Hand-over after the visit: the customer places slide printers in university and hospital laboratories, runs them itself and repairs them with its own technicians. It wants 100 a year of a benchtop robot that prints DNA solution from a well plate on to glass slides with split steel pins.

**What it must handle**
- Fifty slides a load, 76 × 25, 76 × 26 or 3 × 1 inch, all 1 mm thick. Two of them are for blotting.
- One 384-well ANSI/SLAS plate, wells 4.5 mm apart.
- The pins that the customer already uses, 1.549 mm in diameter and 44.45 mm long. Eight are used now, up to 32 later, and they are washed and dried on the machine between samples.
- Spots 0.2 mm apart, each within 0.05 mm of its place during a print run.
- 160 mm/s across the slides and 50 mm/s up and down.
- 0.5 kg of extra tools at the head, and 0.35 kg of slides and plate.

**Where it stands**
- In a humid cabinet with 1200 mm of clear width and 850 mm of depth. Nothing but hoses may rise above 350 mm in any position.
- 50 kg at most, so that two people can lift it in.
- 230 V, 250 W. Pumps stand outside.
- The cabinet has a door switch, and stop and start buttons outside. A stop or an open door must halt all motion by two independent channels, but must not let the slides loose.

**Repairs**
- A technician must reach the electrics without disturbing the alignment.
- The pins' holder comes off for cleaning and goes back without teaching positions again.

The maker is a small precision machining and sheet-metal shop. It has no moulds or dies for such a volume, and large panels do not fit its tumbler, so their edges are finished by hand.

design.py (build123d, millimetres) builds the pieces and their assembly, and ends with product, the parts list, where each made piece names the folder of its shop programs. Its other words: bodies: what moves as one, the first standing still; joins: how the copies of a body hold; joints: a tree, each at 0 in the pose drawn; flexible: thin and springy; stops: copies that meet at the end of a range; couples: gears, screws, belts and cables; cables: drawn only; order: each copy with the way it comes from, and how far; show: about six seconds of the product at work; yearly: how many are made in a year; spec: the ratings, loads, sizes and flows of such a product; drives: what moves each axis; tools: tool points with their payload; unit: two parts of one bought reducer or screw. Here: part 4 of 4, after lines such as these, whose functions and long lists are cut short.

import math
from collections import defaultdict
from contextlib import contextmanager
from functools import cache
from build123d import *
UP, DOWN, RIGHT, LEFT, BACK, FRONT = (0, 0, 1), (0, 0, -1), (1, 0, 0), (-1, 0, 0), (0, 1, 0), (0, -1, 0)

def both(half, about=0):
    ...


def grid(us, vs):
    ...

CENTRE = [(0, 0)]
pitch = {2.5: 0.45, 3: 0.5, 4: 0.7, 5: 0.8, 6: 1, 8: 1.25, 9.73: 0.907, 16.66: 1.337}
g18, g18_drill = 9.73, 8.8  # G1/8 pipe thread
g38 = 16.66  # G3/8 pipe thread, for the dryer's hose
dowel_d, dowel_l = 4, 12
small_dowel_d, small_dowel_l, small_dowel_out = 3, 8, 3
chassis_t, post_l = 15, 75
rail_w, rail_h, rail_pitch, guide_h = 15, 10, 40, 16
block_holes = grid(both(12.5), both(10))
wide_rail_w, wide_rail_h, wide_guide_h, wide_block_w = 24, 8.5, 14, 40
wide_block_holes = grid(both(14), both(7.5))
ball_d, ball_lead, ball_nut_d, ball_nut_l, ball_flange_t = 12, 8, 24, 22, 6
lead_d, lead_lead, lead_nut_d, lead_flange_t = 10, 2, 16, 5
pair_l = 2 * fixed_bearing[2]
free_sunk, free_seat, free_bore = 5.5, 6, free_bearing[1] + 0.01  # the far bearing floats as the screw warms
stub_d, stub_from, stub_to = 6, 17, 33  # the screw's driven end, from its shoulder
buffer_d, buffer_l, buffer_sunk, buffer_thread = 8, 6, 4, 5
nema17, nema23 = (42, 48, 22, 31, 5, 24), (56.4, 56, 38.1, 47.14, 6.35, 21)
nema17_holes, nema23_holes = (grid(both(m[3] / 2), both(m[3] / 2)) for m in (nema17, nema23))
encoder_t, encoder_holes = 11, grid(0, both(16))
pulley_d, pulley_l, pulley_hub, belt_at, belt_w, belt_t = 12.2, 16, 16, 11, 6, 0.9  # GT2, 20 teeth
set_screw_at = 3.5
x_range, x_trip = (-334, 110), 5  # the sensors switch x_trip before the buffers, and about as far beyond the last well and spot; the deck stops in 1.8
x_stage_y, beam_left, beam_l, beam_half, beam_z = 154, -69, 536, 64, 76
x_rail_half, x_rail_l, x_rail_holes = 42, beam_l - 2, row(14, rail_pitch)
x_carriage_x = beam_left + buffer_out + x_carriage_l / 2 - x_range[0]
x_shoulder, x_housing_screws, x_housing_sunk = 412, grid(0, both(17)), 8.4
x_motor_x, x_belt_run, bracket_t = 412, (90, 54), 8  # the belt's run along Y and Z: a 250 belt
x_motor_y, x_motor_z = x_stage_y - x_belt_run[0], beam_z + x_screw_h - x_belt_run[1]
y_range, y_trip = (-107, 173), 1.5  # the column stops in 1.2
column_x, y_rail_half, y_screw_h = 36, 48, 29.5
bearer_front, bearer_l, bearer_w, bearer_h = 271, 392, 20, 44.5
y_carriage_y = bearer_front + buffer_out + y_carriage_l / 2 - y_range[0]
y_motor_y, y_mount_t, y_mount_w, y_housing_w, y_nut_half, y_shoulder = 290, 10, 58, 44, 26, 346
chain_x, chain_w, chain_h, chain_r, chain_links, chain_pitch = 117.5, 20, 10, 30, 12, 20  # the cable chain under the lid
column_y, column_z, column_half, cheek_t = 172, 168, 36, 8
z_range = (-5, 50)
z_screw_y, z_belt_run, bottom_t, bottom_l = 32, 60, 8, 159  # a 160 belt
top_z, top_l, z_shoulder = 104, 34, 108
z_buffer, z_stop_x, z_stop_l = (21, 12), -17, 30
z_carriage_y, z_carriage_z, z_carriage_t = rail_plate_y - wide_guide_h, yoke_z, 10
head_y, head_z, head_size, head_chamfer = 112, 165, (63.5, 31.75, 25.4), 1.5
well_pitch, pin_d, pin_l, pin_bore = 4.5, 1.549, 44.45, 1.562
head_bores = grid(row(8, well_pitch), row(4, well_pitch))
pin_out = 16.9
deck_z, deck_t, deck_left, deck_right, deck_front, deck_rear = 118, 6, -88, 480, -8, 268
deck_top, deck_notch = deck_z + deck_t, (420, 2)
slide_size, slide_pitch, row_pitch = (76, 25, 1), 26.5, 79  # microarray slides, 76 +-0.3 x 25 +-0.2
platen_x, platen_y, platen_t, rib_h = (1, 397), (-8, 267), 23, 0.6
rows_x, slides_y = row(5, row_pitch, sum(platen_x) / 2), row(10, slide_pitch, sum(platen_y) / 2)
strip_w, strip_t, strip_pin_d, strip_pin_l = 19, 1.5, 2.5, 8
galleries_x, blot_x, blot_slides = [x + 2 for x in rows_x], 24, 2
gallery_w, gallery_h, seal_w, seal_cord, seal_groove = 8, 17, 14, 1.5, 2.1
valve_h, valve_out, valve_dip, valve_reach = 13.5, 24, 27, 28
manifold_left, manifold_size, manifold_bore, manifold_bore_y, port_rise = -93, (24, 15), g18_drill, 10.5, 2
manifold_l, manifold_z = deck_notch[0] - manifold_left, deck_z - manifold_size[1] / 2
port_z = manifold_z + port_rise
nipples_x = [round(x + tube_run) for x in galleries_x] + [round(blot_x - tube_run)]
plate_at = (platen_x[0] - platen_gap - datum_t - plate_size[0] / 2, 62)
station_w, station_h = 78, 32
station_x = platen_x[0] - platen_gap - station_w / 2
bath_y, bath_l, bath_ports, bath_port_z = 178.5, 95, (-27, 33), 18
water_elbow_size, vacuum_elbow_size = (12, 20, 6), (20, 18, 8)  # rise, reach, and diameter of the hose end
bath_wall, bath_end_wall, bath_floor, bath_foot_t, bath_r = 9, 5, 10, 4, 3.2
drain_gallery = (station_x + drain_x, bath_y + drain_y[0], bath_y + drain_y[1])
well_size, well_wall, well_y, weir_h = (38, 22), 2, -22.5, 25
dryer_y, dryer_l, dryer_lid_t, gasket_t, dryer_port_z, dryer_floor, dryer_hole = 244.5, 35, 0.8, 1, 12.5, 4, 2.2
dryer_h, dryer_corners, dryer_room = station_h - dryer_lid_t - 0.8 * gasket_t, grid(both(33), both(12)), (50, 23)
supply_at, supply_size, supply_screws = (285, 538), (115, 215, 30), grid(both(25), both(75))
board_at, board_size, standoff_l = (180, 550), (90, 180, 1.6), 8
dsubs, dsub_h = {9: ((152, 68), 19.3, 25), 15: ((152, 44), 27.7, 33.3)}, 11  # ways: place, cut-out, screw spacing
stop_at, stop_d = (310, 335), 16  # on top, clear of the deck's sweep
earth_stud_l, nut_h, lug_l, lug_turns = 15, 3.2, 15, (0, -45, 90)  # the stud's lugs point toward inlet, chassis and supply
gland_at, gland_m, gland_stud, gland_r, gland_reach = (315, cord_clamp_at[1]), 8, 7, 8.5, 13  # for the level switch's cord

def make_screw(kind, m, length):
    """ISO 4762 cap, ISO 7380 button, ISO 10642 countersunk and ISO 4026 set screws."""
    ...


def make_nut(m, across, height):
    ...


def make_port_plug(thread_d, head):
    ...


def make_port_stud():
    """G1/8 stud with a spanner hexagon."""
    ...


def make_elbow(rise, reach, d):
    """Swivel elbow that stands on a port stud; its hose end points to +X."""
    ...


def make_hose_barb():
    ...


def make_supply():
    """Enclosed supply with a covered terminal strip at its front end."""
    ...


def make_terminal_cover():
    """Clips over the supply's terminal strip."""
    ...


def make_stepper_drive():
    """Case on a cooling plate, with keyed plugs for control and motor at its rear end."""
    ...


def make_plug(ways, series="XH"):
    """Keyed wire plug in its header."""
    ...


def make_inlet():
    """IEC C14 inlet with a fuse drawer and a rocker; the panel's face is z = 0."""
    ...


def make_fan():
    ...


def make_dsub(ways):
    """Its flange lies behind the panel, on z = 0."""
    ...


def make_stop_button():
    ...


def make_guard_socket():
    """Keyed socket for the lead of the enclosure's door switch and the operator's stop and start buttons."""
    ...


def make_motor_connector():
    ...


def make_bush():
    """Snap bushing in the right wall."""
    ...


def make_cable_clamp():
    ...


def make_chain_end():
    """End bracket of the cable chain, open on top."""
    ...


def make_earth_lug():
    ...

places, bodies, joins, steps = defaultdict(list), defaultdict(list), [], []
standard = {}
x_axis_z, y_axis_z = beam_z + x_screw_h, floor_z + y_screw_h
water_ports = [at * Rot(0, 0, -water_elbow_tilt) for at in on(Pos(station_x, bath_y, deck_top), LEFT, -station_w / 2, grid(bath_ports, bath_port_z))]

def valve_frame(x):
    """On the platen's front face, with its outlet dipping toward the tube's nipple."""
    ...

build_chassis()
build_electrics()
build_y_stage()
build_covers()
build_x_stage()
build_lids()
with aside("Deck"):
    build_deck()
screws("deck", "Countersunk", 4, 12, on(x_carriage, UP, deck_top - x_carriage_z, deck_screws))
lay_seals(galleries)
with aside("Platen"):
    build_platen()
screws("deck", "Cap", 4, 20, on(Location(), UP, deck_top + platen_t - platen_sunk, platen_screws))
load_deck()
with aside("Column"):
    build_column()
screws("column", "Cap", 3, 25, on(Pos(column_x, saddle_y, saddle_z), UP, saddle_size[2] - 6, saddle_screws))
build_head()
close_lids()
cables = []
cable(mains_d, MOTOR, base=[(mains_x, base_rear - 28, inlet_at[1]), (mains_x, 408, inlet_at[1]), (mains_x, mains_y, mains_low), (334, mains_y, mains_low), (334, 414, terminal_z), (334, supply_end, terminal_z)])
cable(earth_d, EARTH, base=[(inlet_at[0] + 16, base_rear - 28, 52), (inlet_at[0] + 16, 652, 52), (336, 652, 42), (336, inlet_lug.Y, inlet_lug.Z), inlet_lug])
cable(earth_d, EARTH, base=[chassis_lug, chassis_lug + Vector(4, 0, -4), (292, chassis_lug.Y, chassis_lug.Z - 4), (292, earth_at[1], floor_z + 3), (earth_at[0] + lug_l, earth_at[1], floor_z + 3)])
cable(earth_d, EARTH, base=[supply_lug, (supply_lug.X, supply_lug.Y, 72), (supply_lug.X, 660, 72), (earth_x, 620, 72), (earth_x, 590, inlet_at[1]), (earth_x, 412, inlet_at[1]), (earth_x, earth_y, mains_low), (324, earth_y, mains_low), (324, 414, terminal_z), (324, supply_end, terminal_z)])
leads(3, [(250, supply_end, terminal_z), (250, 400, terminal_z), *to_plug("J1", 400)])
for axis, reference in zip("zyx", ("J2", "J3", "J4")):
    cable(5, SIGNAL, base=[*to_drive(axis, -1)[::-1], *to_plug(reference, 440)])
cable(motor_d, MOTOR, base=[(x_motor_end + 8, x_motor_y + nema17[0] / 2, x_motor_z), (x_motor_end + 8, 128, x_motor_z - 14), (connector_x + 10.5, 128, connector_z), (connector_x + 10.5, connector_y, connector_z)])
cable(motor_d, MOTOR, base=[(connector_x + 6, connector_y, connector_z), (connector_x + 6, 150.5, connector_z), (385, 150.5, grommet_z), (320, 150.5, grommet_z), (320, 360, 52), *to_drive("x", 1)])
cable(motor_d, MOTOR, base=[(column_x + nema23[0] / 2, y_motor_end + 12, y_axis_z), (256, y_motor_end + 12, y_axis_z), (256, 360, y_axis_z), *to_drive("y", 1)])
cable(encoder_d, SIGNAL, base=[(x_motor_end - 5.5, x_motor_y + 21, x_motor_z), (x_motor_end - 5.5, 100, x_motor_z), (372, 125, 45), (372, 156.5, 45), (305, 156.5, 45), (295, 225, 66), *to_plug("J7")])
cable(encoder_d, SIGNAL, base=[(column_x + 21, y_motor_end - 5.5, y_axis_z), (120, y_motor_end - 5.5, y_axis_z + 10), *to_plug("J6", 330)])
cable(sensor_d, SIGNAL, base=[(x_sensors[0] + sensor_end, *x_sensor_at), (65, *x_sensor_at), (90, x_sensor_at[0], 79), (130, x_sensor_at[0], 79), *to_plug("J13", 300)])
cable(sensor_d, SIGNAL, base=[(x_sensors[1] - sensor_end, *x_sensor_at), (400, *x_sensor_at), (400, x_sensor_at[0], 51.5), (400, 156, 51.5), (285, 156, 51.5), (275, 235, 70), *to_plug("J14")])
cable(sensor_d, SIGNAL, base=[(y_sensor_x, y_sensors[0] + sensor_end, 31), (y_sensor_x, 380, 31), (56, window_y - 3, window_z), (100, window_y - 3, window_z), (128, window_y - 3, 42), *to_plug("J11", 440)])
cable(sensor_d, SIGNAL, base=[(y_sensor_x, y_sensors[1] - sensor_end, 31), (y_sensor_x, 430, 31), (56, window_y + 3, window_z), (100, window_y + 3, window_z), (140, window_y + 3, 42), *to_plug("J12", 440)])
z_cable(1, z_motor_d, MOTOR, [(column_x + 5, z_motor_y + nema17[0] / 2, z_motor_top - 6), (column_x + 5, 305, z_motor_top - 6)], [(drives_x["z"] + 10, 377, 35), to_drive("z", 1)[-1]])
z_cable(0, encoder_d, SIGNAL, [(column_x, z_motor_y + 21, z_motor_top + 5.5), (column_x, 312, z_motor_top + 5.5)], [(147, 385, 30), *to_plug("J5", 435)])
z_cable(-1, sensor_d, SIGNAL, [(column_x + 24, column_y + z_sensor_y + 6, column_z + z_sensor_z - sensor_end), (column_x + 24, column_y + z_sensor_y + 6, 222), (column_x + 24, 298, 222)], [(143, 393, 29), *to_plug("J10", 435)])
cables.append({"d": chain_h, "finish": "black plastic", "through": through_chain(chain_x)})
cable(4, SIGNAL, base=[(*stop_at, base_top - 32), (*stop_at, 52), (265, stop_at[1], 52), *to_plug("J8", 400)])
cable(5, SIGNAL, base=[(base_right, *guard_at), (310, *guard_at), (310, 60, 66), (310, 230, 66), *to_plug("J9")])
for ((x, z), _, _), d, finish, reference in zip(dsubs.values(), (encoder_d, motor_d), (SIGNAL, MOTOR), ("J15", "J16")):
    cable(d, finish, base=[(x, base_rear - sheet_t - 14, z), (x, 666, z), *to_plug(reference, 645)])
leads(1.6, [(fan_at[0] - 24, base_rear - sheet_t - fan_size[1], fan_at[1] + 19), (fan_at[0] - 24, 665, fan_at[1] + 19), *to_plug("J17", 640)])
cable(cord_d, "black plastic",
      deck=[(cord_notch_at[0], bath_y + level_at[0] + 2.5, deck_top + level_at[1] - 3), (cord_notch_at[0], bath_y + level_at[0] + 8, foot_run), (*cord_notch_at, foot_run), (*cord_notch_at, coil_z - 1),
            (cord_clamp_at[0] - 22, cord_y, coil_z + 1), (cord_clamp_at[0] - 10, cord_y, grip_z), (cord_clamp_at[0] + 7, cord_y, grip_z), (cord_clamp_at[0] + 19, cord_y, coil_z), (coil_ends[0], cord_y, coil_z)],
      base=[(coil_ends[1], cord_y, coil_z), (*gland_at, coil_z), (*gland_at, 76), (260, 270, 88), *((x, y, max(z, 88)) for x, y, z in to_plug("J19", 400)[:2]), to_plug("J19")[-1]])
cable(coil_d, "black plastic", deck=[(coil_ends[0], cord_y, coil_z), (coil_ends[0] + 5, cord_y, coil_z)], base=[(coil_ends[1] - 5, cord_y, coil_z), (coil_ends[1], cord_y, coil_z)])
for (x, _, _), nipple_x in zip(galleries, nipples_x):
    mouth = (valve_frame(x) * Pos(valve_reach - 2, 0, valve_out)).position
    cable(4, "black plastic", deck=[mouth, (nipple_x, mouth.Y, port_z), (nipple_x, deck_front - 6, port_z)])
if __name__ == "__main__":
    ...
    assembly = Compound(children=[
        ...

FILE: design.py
        *[at * make_port_plug(5, 10) for at in places["Gauge plug"]],  # Gauge plug
        *[at * make_port_stud() for at in places["Vacuum stud"]],  # Vacuum stud
        *[at * make_elbow(*vacuum_elbow_size) for at in places["Vacuum elbow"]],  # Vacuum elbow
        *[at * make_port_stud() for at in places["Water stud"]],  # Water stud
        *[at * make_elbow(*water_elbow_size) for at in places["Water elbow"]],  # Water elbow
        *[at * make_hose_barb() for at in places["Hose barb"]],  # Hose barb
        *[at * make_supply() for at in places["Power supply"]],  # Power supply
        *[at * make_terminal_cover() for at in places["Terminal cover"]],  # Terminal cover
        *[at * make_stepper_drive() for at in places["Stepper drive"]],  # Stepper drive
        *[at * make_plug(2, "VH") for at in places["Power plug"]],  # Power plug
        *[at * make_plug(3, "PH") for at in places["Serial plug"]],  # Serial plug
        *[at * make_plug(2) for at in places["Plug 2-way"]],  # Plug 2-way
        *[at * make_plug(3) for at in places["Plug 3-way"]],  # Plug 3-way
        *[at * make_plug(4) for at in places["Plug 4-way"]],  # Plug 4-way
        *[at * make_plug(5) for at in places["Plug 5-way"]],  # Plug 5-way
        *[at * make_plug(6) for at in places["Plug 6-way"]],  # Plug 6-way
        *[at * make_plug(7) for at in places["Plug 7-way"]],  # Plug 7-way
        *[at * make_plug(8) for at in places["Plug 8-way"]],  # Plug 8-way
        *[at * make_inlet() for at in places["Mains inlet"]],  # Mains inlet
        *[at * make_fan() for at in places["Fan"]],  # Fan
        *[at * make_dsub(9) for at in places["D-sub 9 socket"]],  # D-sub 9 socket
        *[at * make_dsub(15) for at in places["D-sub 15 socket"]],  # D-sub 15 socket
        *[at * make_stop_button() for at in places["Stop button"]],  # Stop button
        *[at * make_nut(stop_d, 20, 4) for at in places["Stop button nut"]],  # Stop button nut
        *[at * make_guard_socket() for at in places["Guard socket"]],  # Guard socket
        *[at * make_motor_connector() for at in places["Motor connector"]],  # Motor connector
        *[at * make_bush() for at in places["Cable bush"]],  # Cable bush
        *[at * make_cable_clamp() for at in places["Cable clamp"]],  # Cable clamp
        *[at * make_chain_end() for at in places["Chain end"]],  # Chain end
        *[at * make_earth_lug() for at in places["Earth lug"]],  # Earth lug
        *[at * make_screw("Button", 3, 6) for at in places["Button screw M3x6"]],  # Button screw M3x6
        *[at * make_screw("Button", 3, 8) for at in places["Button screw M3x8"]],  # Button screw M3x8
        *[at * make_screw("Button", 3, 10) for at in places["Button screw M3x10"]],  # Button screw M3x10
        *[at * make_screw("Button", 3, 12) for at in places["Button screw M3x12"]],  # Button screw M3x12
        *[at * make_screw("Button", 3, 16) for at in places["Button screw M3x16"]],  # Button screw M3x16
        *[at * make_screw("Button", 3, 25) for at in places["Button screw M3x25"]],  # Button screw M3x25
        *[at * make_screw("Button", 4, 8) for at in places["Button screw M4x8"]],  # Button screw M4x8
        *[at * make_screw("Button", 4, 20) for at in places["Button screw M4x20"]],  # Button screw M4x20
        *[at * make_screw("Cap", 2.5, 6) for at in places["Cap screw M2.5x6"]],  # Cap screw M2.5x6
        *[at * make_screw("Cap", 3, 6) for at in places["Cap screw M3x6"]],  # Cap screw M3x6
        *[at * make_screw("Cap", 3, 8) for at in places["Cap screw M3x8"]],  # Cap screw M3x8
        *[at * make_screw("Cap", 3, 10) for at in places["Cap screw M3x10"]],  # Cap screw M3x10
        *[at * make_screw("Cap", 3, 12) for at in places["Cap screw M3x12"]],  # Cap screw M3x12
        *[at * make_screw("Cap", 3, 16) for at in places["Cap screw M3x16"]],  # Cap screw M3x16
        *[at * make_screw("Cap", 3, 20) for at in places["Cap screw M3x20"]],  # Cap screw M3x20
        *[at * make_screw("Cap", 3, 25) for at in places["Cap screw M3x25"]],  # Cap screw M3x25
        *[at * make_screw("Cap", 4, 10) for at in places["Cap screw M4x10"]],  # Cap screw M4x10
        *[at * make_screw("Cap", 4, 12) for at in places["Cap screw M4x12"]],  # Cap screw M4x12
        *[at * make_screw("Cap", 4, 16) for at in places["Cap screw M4x16"]],  # Cap screw M4x16
        *[at * make_screw("Cap", 4, 20) for at in places["Cap screw M4x20"]],  # Cap screw M4x20
        *[at * make_screw("Cap", 4, 25) for at in places["Cap screw M4x25"]],  # Cap screw M4x25
        *[at * make_screw("Cap", 5, 12) for at in places["Cap screw M5x12"]],  # Cap screw M5x12
        *[at * make_screw("Cap", 5, 16) for at in places["Cap screw M5x16"]],  # Cap screw M5x16
        *[at * make_screw("Cap", 5, 20) for at in places["Cap screw M5x20"]],  # Cap screw M5x20
        *[at * make_screw("Cap", 6, 20) for at in places["Cap screw M6x20"]],  # Cap screw M6x20
        *[at * make_screw("Countersunk", 3, 6) for at in places["Countersunk screw M3x6"]],  # Countersunk screw M3x6
        *[at * make_screw("Countersunk", 3, 8) for at in places["Countersunk screw M3x8"]],  # Countersunk screw M3x8
        *[at * make_screw("Countersunk", 3, 12) for at in places["Countersunk screw M3x12"]],  # Countersunk screw M3x12
        *[at * make_screw("Countersunk", 3, 16) for at in places["Countersunk screw M3x16"]],  # Countersunk screw M3x16
        *[at * make_screw("Countersunk", 4, 8) for at in places["Countersunk screw M4x8"]],  # Countersunk screw M4x8
        *[at * make_screw("Countersunk", 4, 12) for at in places["Countersunk screw M4x12"]],  # Countersunk screw M4x12
        *[at * make_screw("Set", 3, 5) for at in places["Set screw M3x5"]],  # Set screw M3x5
        *[at * make_screw("Set", 4, 30) for at in places["Set screw M4x30"]],  # Set screw M4x30
    ])

ALU, SHEET = "aluminium 6061-T6", "steel DC01"  # the plate for chassis, deck plate and platen is bought stress-relieved and ground on both faces
BLACK, DARK, CLEAR, BLUE, PALE, GREY = "#26273f anodised aluminium", "#55546a anodised aluminium", "anodised aluminium", "#1f3c86 paint", "#dddde8 paint", "#aaa6c0 anodised aluminium"
made = {  # piece: material, finish
    "Chassis": (ALU, CLEAR),
    "Base wrap": (SHEET, PALE),
    "Right panel": (SHEET, PALE),
    "Rear panel": (SHEET, BLUE),
    "Front lid": (SHEET, PALE),
    "Rear lid": (SHEET, PALE),
    "Slot strip": (SHEET, PALE),
    "Electrics lid": (SHEET, PALE),
    "Supply tray": ("aluminium 5052-H32", "aluminium"),
    "Badge": ("aluminium 5052-H32", "white paint"),
    "Bearing cap": ("aluminium 7075-T6", CLEAR),
    "Bearing spacer": ("stainless steel 303", "stainless steel"),
    "Flag": ("mild steel S235", "zinc steel"),
    "X pillar": (ALU, CLEAR),
    "X beam": (ALU, BLUE),
    "X end plate": (ALU, BLUE),
    "X cover": ("aluminium 5052-H32", PALE),
    "X bearing block": (ALU, BLACK),
    "X carriage": (ALU, BLACK),
    "X motor bracket": (ALU, PALE),
    "Belt cover": ("PA12", "#e8e8f0 plastic"),
    "Y bearer": (ALU, CLEAR),
    "Y front plate": (ALU, BLACK),
    "Y rear plate": (ALU, BLACK),
    "Y cover": ("aluminium 5052-H32", GREY),
    "Y motor mount": (ALU, BLACK),
    "Y bearing block": (ALU, BLACK),
    "Y carriage": (ALU, BLACK),
    "Y nut bracket": (ALU, BLACK),
    "Saddle": (ALU, BLUE),
    "Chain hanger": (ALU, BLACK),
    "Left cheek": (ALU, BLUE),
    "Right cheek": (ALU, BLUE),
    "Column cover": (SHEET, BLUE),
    "Throat cover": (SHEET, BLUE),
    "Z bottom plate": (ALU, BLACK),
    "Z top block": (ALU, BLACK),
    "Z rail plate": (ALU, BLACK),
    "Z stop block": (ALU, BLACK),
    "Z motor mount": (ALU, BLACK),
    "Z yoke": (ALU, BLACK),
    "Z carriage": (ALU, BLACK),
    "Adjusting plate": (ALU, BLACK),
    "Slotted plate": (ALU, BLACK),
    "Head bracket": (ALU, DARK),
    "Head adapter": (ALU, "#8a879c anodised aluminium"),
    "Pin head": ("brass C360", "brass"),
    "Deck plate": (ALU, BLACK),
    "Slide platen": (ALU, BLACK),
    "Row strip": ("acetal (POM)", "white plastic"),
    "Manifold": ("aluminium 6063-T6", BLACK),
    "Plate nest": (ALU, BLACK),
    "Nest clip": ("stainless spring steel 301", "blackened steel"),
    "Wash bath": ("acetal (POM)", "#1c1c28 plastic"),
    "Dryer": (ALU, BLACK),
    "Dryer gasket": ("rubber EPDM", "black rubber"),
    "Dryer lid": ("stainless steel 304", "blackened steel"),
    "Dryer mask": ("PET", "black plastic"),
    "Motion board": ("FR4", "green plastic"),
}


def thread(male, d, start, end, lead=None):
    return {"male": male, "d": d, "pitch": lead or pitch[d], "from": list(start), "to": list(end)}


def tapped_holes(d, points, top, bottom):
    return [thread(False, d, (*p, top), (*p, bottom)) for p in points]


def unit(name, finish, grams, threads=(), **more):
    return {"bought": name, "finish": finish, "grams": grams, **({"threads": list(threads)} if threads else {}), **more}


def stud(d, depth, lead=None):
    return [thread(True, d, (0, 0, 0), (0, 0, -depth), lead)]


lock_thread = [thread(True, 8, (0, 0, stub_from - 0.5), (0, 0, pair_l + 2), 1)]
small_motor, large_motor = "stepper motor NEMA 17 x 48, 1.8 deg, 0.5 N m, 2 A, double shaft", "stepper motor NEMA 23 x 56, 1.8 deg, 1.1 N m, 2.8 A, double shaft"
small_encoder, large_encoder = (f"optical kit encoder 200 lines 5 V, bore {m[4]}" for m in (nema17, nema23))
x_screw_set, y_screw_set = (f"ball screw {ball_d} x {ball_lead}, {length + free_seat + stub_to} long, with preloaded nut" for length in (x_shoulder - beam_left, bearer_front + bearer_l - y_shoulder))
z_screw_set = f"lead screw {lead_d} x {lead_lead}, {z_shoulder + stub_from - 2.5:g} long, with anti-backlash nut"
fixed_pair = "angular contact ball bearing 788, 8 x 16 x 4, matched for a preloaded pair"
supply = "enclosed power supply, 100-240 V in, 24 V 10.4 A 250 W out, with terminal cover"
valve, vacuum_elbow, water_elbow = "shut-off valve M5 with swivel push-in outlet, 4 mm", "push-in elbow G1/8 for 6 mm tube", "swivel hose elbow G1/8, 6 mm, white nylon"
bought = {
    **{piece: {"bought": name, "finish": "stainless steel"} for piece, name in standard.items()},
    "Dowel": {"bought": f"ISO2338 {dowel_d}x{dowel_l}"},
    "Small dowel": {"bought": f"ISO2338 {small_dowel_d}x{small_dowel_l}"},
    "Strip pin": {"bought": f"ISO2338 {strip_pin_d}x{strip_pin_l}"},
    "Clinch nut": {"bought": "CLINCH M3"},
    "Earth stud": {"bought": f"STUD M4x{earth_stud_l}"},
    "Washer M5": {"bought": "ISO7089 M5"},
    "Nut M4": {"bought": "ISO4032 M4"},
    **{f"{ring} ring 686": {"bought": "BEARING 686"} for ring in ("Inner", "Outer")},
    **{f"{ring} ring 788": unit(fixed_pair, "steel", 1.5) for ring in ("Inner", "Outer")},
    "Lock nut": unit("shaft lock nut M8 x 1, with locking set screw", "blackened steel", 4, [thread(False, 8, (0, 0, 0), (0, 0, 5), 1)]),
    "Foot": unit("levelling foot M8 x 13, pad 30", "black rubber", 25, [thread(True, 8, (0, 0, 13), (0, 0, 0))]),
    "Lid post": unit("hexagon spacer M4 x 75, male-female", "zinc steel", 22, stud(4, 6) + tapped_holes(4, CENTRE, post_l, post_l - 10)),
    "Board standoff": unit("hexagon spacer M3 x 8, male-female", "brass", 2, stud(3, 6) + tapped_holes(3, CENTRE, standoff_l, 1.5)),
    "Buffer": unit("buffer 8 x 6, polyurethane on an M3 insert", "black plastic", 1, tapped_holes(3, CENTRE, 0, buffer_thread)),
    "X rail": unit(f"guide rail MGN15 x {x_rail_l}", "steel", 565),
    "Y rail": unit("guide rail MGN15 x 390", "steel", 413),
    "Z rail": unit("guide rail MGW12 x 105, black chrome", "blackened steel", 156),
    "Guide block": unit("ball guide block MGN15C, preloaded", "steel", 59, tapped_holes(3, block_holes, guide_h, guide_h - 4)),
    "Wide guide block": unit("ball guide block MGW12C, preloaded", "steel", 71, tapped_holes(3, wide_block_holes, wide_guide_h, wide_guide_h - 3.6)),
    "X ball screw": unit(x_screw_set, "steel", 400, lock_thread),
    "X ball nut": unit(x_screw_set, "steel", 85),
    "Y ball screw": unit(y_screw_set, "steel", 275, lock_thread),
    "Y ball nut": unit(y_screw_set, "steel", 85),
    "Z lead screw": unit(z_screw_set, "stainless steel", 55, lock_thread),
    "Z lead nut": unit(z_screw_set, "black plastic", 6),
    "NEMA 17 stator": unit(small_motor, "black paint", 270, tapped_holes(3, nema17_holes, 0, -5.5) + tapped_holes(2.5, encoder_holes, -nema17[1], 5.5 - nema17[1])),
    "NEMA 17 rotor": unit(small_motor, "steel", 110),
    "NEMA 23 stator": unit(large_motor, "black paint", 480, tapped_holes(2.5, encoder_holes, -nema23[1], 5.5 - nema23[1])),
    "NEMA 23 rotor": unit(large_motor, "steel", 240),
    "NEMA 17 encoder": unit(small_encoder, "black plastic", 12),
    "NEMA 17 encoder disc": unit(small_encoder, "aluminium", 2),
    "NEMA 23 encoder": unit(large_encoder, "black plastic", 12),
    "NEMA 23 encoder disc": unit(large_encoder, "aluminium", 2),
    **{name: unit(f"timing pulley GT2, 20 teeth, {flanges}, bore {d}", "aluminium", 6, [thread(False, 3, (pulley_hub / 2, 0, set_screw_at), (d / 2, 0, set_screw_at))]) for name, flanges, d in (("Motor pulley", "one flange", nema17[4]), ("Screw pulley", "two flanges", stub_d))},
    "X belt": unit("timing belt GT2 250 x 6", "black rubber", 2, material="rubber"),
    "Z belt": unit("timing belt GT2 160 x 6", "black rubber", 1.3, material="rubber"),
    "Coupling": unit("helical clamp coupling 19 x 25, bores 6 and 6.35", "aluminium", 15),
    "Sensor": unit("inductive sensor 26 x 8 x 12 with slotted holes, NPN open collector, 24 V 10 mA, range 2", "black plastic", 8),
    "Level switch": unit("optical level switch G1/8 with seal and 3-core PUR spiral cord, NPN, conducts when dry, 24 V 15 mA", "black plastic", 4, stud(g18, 6)),
    "Cord gland": unit("elbow cable gland M8, nylon, grips 2 to 3.5", "black plastic", 2, stud(gland_m, gland_stud)),
    "Gland nut": unit("panel nut M8, nylon", "black plastic", 0.3, [thread(False, gland_m, (0, 0, 0), (0, 0, 3.5))]),
    "Split pin": unit("split spotting pin 1.549 x 44.45, 440C, with 303 collar", "stainless steel", 1.1),
    "Glass slide": unit("microscope slide 76 x 25 x 1", "clear", 4.7, material="glass", prop=True),
    "Microplate": unit("384-well microplate, ANSI/SLAS", "#f1ecf2 plastic", 55, prop=True),
    "Row seal": unit("O-ring 160 x 1.5 NBR", "black rubber", 1.1, material="rubber NBR"),
    "Short seal": unit("O-ring 29 x 1.5 NBR", "black rubber", 0.2, material="rubber NBR"),
    "Valve body": unit(valve, "chrome", 20, stud(5, 5)),
    "Valve outlet": unit(valve, "black plastic", 2),
    "Release ring": unit(valve, "#e0512e plastic", 0.3),
    "Row nipple": unit("push-in nipple M5 for 4 mm tube, black", "black plastic", 2, stud(5, 4)),
    "Blot nipple": unit("push-in nipple M5 for 4 mm tube, nickel-plated", "chrome", 3, stud(5, 4)),
    "Port plug": unit("blanking plug G1/8 with seal", "chrome", 6, stud(g18, 5)),
    "Gauge plug": unit("blanking plug M5 with seal", "chrome", 2, stud(5, 5)),
    "Vacuum stud": unit(vacuum_elbow, "chrome", 7, stud(g18, 6)),
    "Vacuum elbow": unit(vacuum_elbow, "black plastic", 3),
    "Water stud": unit(water_elbow, "white plastic", 1, stud(g18, 6)),
    "Water elbow": unit(water_elbow, "white plastic", 2),
    "Hose barb": unit("hose barb G3/8, 12 mm, white nylon", "white plastic", 3, stud(g38, 10)),
    "Power supply": unit(supply, "aluminium", 720, tapped_holes(4, supply_screws, 0, 5)),
    "Terminal cover": unit(supply, "black plastic", 8),
    "Stepper drive": unit("microstepping drive 24 V, 4 A peak, 1/32 step", "black paint", 110),
    "Power plug": unit("JST VH header and plug, 2-way, 10 A", "white plastic", 1.5),
    "Serial plug": unit("JST PH header and plug, 3-way, 2 A", "white plastic", 0.4),
    **{f"Plug {ways}-way": unit(f"JST XH header and plug, {ways}-way, 3 A", "white plastic", 0.2 * ways) for ways in range(2, 9)},
    "Mains inlet": unit("IEC C14 inlet with two-pole switch, fuse T4A and insulating boot, 250 V", "black plastic", 35),
    "Fan": unit("fan 60 x 15, 24 V 1.5 W", "black plastic", 35),
    **{f"D-sub {ways} socket": unit(f"D-sub {ways} socket with M3 inserts, 5 A", "steel", ways, tapped_holes(3, grid(both(spacing / 2), 0), 0, -4)) for ways, (_, _, spacing) in dsubs.items()},
    "Jack post": unit("D-sub jack post M3", "chrome", 0.8, stud(3, 6)),
    "Stop button": unit("latching emergency stop button 16 mm, two NC contacts, 24 V 3 A", "red plastic", 18, stud(stop_d, 10, 1)),
    "Stop button nut": unit("panel nut M16 x 1", "black plastic", 1.5, [thread(False, stop_d, (0, 0, 0), (0, 0, 4), 1)]),
    "Guard socket": unit("flanged latching socket, 6-way, 24 V 2 A", "#e8e8f0 plastic", 8),
    "Motor connector": unit("panel connector with latching plug, 4-way, 5 A", "white plastic", 4),
    "Cable bush": unit("snap bushing 18 mm, nylon", "black plastic", 1, material="PA6"),
    "Cable clamp": unit("cable saddle clamp 16 x 5, nylon, with foam liner", "white plastic", 1),
    "Chain end": unit(f"end bracket of a cable chain 15 x 7, R{chain_r}, with {chain_links} links of {chain_pitch}", "black plastic", 3),
    "Serrated washer": unit("serrated lock washer DIN 6798 A 4.3", "zinc steel", 0.1),
    "Earth lug": unit("ring terminal M4, 1.5 mm2", "brass", 1),
}


def slide_joint(name, on_body, moves, at, axis, limits, **more):
    return {"name": name, "type": "slide", "on": on_body, "moves": moves, "at": list(at), "axis": list(axis), "range": list(limits), **more}


def rotor_joint(name, on_body, at, axis):
    return {"name": name, "type": "hinge", "on": on_body, "moves": name, "at": list(at), "axis": list(axis)}


def visit(x, y, seconds):
    """Brings the point (x, y) of the deck under the head."""
    return {"move": {"x": column_x - x, "y": y - head_y}, "seconds": seconds}


def dip(z):
    return [{"move": {"z": z}, "seconds": 0.25}, {"move": {"z": clear_z}, "seconds": 0.2}]


def spot():
    """Down to the glass, then a little further, so that each pin stands on its own weight."""
    def pins(lift):
        return {f"pin {k + 1}": lift for k in range(len(pins_at))}

    touch = deck_top + platen_t + slide_size[2] - (head_z - pin_out)
    moves = [({"z": touch}, 0.2), ({"z": touch - overtravel, **pins(overtravel)}, 0.06), ({"z": touch, **pins(0)}, 0.06), ({"z": clear_z}, 0.2)]
    return [{"move": move, "seconds": seconds} for move, seconds in moves]


clear_z, overtravel, z_axis_at = 30, 0.5, (column_x, column_y + z_screw_y, column_z)
water_mouths = [list((at * Pos(water_elbow_size[1] - 2, 0, water_elbow_size[0])).position) for at in water_ports]
pins_at = [(column_x + x, head_y + y, head_z) for x, y in head_bores[::4]]

product = {
    "name": "DNA microarray spotting robot",
    "yearly": 100,
    "pieces": {**{piece: {"folder": piece.lower().replace(" ", "_"), "material": material, "finish": finish, **({"flexible": True} if piece == "Nest clip" else {})} for piece, (material, finish) in made.items()}, **bought},
    "bodies": dict(bodies),
    # Slides rest in their seats, and the vacuum holds them down in use
    # The screws of the three axes, the column and the fan are set with threadlocker.
    "joins": joins,
    "joints": [
        slide_joint("x", "base", "deck", (x_carriage_x, x_stage_y, x_axis_z), RIGHT, x_range, after={"z": clear_z}),
        slide_joint("y", "base", "column", (column_x, y_carriage_y, y_axis_z), BACK, y_range, after={"z": clear_z}),
        slide_joint("z", "column", "head", (column_x, column_y, column_z + z_carriage_z), UP, z_range, after={"y": y_range[1]}),
        rotor_joint("x screw", "base", (x_shoulder, x_stage_y, x_axis_z), RIGHT),
        rotor_joint("x motor", "base", (x_motor_x, x_motor_y, x_motor_z), RIGHT),
        rotor_joint("y screw", "base", (column_x, y_shoulder, y_axis_z), BACK),
        rotor_joint("z screw", "column", z_axis_at, UP),
        rotor_joint("z motor", "column", (column_x, z_axis_at[1] + z_belt_run, column_z), UP),
        *[slide_joint(f"pin {k + 1}", "head", f"pin {k + 1}", at, UP, (0, 40), comes_out=True) for k, at in enumerate(pins_at)],
    ],
    "stops": [
        {"joint": "x", "at": x_range[0], "between": ["X carriage-1", "Buffer-5"]},
        {"joint": "x", "at": x_range[1], "between": ["X carriage-1", "Buffer-7"]},
        {"joint": "y", "at": y_range[0], "between": ["Y carriage-1", "Buffer-3"]},
        {"joint": "y", "at": y_range[1], "between": ["Y carriage-1", "Buffer-1"]},
        {"joint": "z", "at": z_range[0], "between": ["Z yoke-1", f"Set screw M4x{z_stop_l}-1"]},
        {"joint": "z", "at": z_range[1], "between": ["Z yoke-1", "Buffer-9"]},
    ],
    "couples": [
        {"follows": "x screw", "drive": "x", "ratio": -360 / ball_lead, "between": ["X ball screw-1", "X ball nut-1"], "unit": True},
        {"follows": "x motor", "drive": "x screw", "between": ["Screw pulley-1", "Motor pulley-1"], "belt": "X belt-1"},
        {"follows": "y screw", "drive": "y", "ratio": -360 / ball_lead, "between": ["Y ball screw-1", "Y ball nut-1"], "unit": True},
        {"follows": "z screw", "drive": "z", "ratio": -360 / lead_lead, "between": ["Z lead screw-1", "Z lead nut-1"], "unit": True},
        {"follows": "z motor", "drive": "z screw", "between": ["Screw pulley-2", "Motor pulley-2"], "belt": "Z belt-1"},
    ],
    # Thrust: rated at half the holding torque; 90% through a ball screw, 30% through the lead screw. A microstep is 1.25 um in X and Y.
    # Full speed is 128 kHz of steps in X and Y and 160 kHz in Z, which the board's TMC429 makes and counts; the processor reads only the encoders.
    # At full speed a third of the holding torque is left, at least two and a half times what speeding up takes.
    "drives": [
        {"joint": "x", "by": ["NEMA 17 stator-1", "NEMA 17 rotor-1"], "rated": 170, "peak": 340, "speed": 160, "brake": False},
        {"joint": "y", "by": ["NEMA 23 stator-1", "NEMA 23 rotor-1"], "rated": 380, "peak": 760, "speed": 160, "brake": False},
        {"joint": "z", "by": ["NEMA 17 stator-2", "NEMA 17 rotor-2"], "rated": 200, "peak": 400, "speed": 50, "brake": False},
    ],
    "tools": [
        {"on": "Pin head-1", "at": [column_x, head_y, head_z - pin_out], "payload_kg": 0.5},
        {"on": "Slide platen-1", "at": [rows_x[2], sum(platen_y) / 2, deck_top + platen_t], "payload_kg": 0.35},
    ],

    # Rails: mains, 100-240 V, from the switched and fused inlet to the supply's covered terminals; its earth goes to a stud on the rear panel, under a nut of its own.
    #     Under the stud's second nut, one earth wire goes to a screw of its own in the chassis and one to the supply's earth terminal. A clamp holds mains lead and earth wire ahead of the terminals.
    #   24 V 10.4 A from the supply to J1 and F1 (7.5 A). Behind F2 (0.5 A) it feeds the fan (J17), the five sensors (J10-J14), the bath's level switch (J19) and the start button.
    #     Behind F7 (1 A) it feeds the slides' own vacuum pump (J16 to the D-sub 15, 0.7 A), which runs on when the door opens or a stop is pressed.
    #   24 V switched, 6 A at most, through two force-guided relays in series (K1, K2), and then a soft start (Q6), so that the contacts close on no load.
    #     Each coil has a channel of its own through the stop button (J8) and the guard socket (J9). The relays hold themselves in, and the start button reaches them only if both had dropped.
    #     It feeds the Z, Y and X drives (J2-J4, with step, direction and enable; F4-F6, 2.5 A each), and behind F3 (2 A) the wash pump, 0.7 A, the drain pump, 0.45 A, and the relay of the dryer's mains pump (J16).
    #     The peristaltic wash pump feeds 0.2 L/min, and the self-priming drain pump draws 0.6. The board holds the wash pump off unless the drain pump is on and the level switch is plugged in and dry.
    #     The guard socket takes the door switch of the humidity enclosure, and the stop and start buttons outside it. Enclosure and pumps stand apart
    #   5 V 0.5 A from the board's converter: controller, step generator, RS-232 (J15 to the D-sub 9) and the Z, Y and X encoders (J5-J7).
    # No lead fits a header with another pin-out: the fan's is 2-way, the sensors' 3, the encoders' 4, the stop button's 5, the drives' 6, the guard's 7 and the pumps' 8; supply and RS-232 have series of their own.
    # Motors: X and Z 2 A, Y 2.8 A a phase, each from its own 4 A drive on four cores of 0.5 mm2 (Z: 0.34). No axis has a brake; the Z screw locks itself.
    # The three Z cables are made for chains, and bend there at 7.5 diameters or more.
    # The level switch's spiral cord runs under the deck, from a clamp to a gland. It is 200 long when closed and is drawn out to between 208 and 652, so it is never slack
    # The hose set comes with the pumps: feed and drain 6 x 9 and dryer 12 x 16, 2 m at most, each under a hose clip, and vacuum 4 x 6
    #   All turn left at their fittings, into one sleeve that is lashed to the deck's eye. It hangs from the enclosure's roof, left of the stroke, and is cut to be nearly taut at the right stop, so its slack forms only beside the base.
    "cables": cables,
    # Each endless belt is looped round the screw's pulley, and slides over the open end of the motor's before that is drawn back in its slots
    "order": steps,
    "show": [
        {"move": {"z": clear_z}, "seconds": 0.2},
        visit(plate_at[0] - 4 * well_pitch, plate_at[1] - 10 * well_pitch, 0.5), *dip(-1),
        visit(rows_x[1] - 10, slides_y[1], 0.6), *spot(),
        visit(rows_x[4] - 10, slides_y[8], 0.9), *spot(),
        visit(station_x, bath_y + well_y, 1.2), *dip(-4.5),
        visit(station_x, dryer_y, 0.3), *dip(0),
        visit(column_x, head_y, 0.5),
        {"move": {"z": 0}, "seconds": 0.2},
    ],
    "spec": {
        "grams": 40000,
        "volts": 230,
        "watts": 250,
        "flows": [
            {"of": "water", "bar": 0, "in": water_mouths[0], "out": water_mouths[1], "bore": 3},
            {"of": "water", "bar": -0.3, "in": [*drain_gallery[:2], deck_top + bath_floor - 2], "out": water_mouths[1], "bore": 3},
            # The dryer has a pump of its own, 340 L/min at 0.2 bar: through the 61 mm2 round 32 pins that makes 0.1 bar, three times what holds water in a slit.
            {"of": "air", "bar": -0.1, "in": [station_x + head_bores[0][0], dryer_y + head_bores[0][1], deck_top + dryer_h], "out": [station_x - station_w / 2 - 16, dryer_y, deck_top + dryer_port_z], "bore": 2},
            {"of": "air", "bar": -0.6, "in": [galleries_x[1], slides_y[0], deck_top + gallery_h], "out": list((valve_frame(galleries_x[1]) * Pos(valve_reach - 6, 0, valve_out)).position), "bore": 2},
            {"of": "air", "bar": -0.6, "in": [nipples_x[1], deck_front - 4, port_z], "out": [manifold_left - 8, deck_front + manifold_bore_y, manifold_z], "bore": 2},
        ],
    },
}
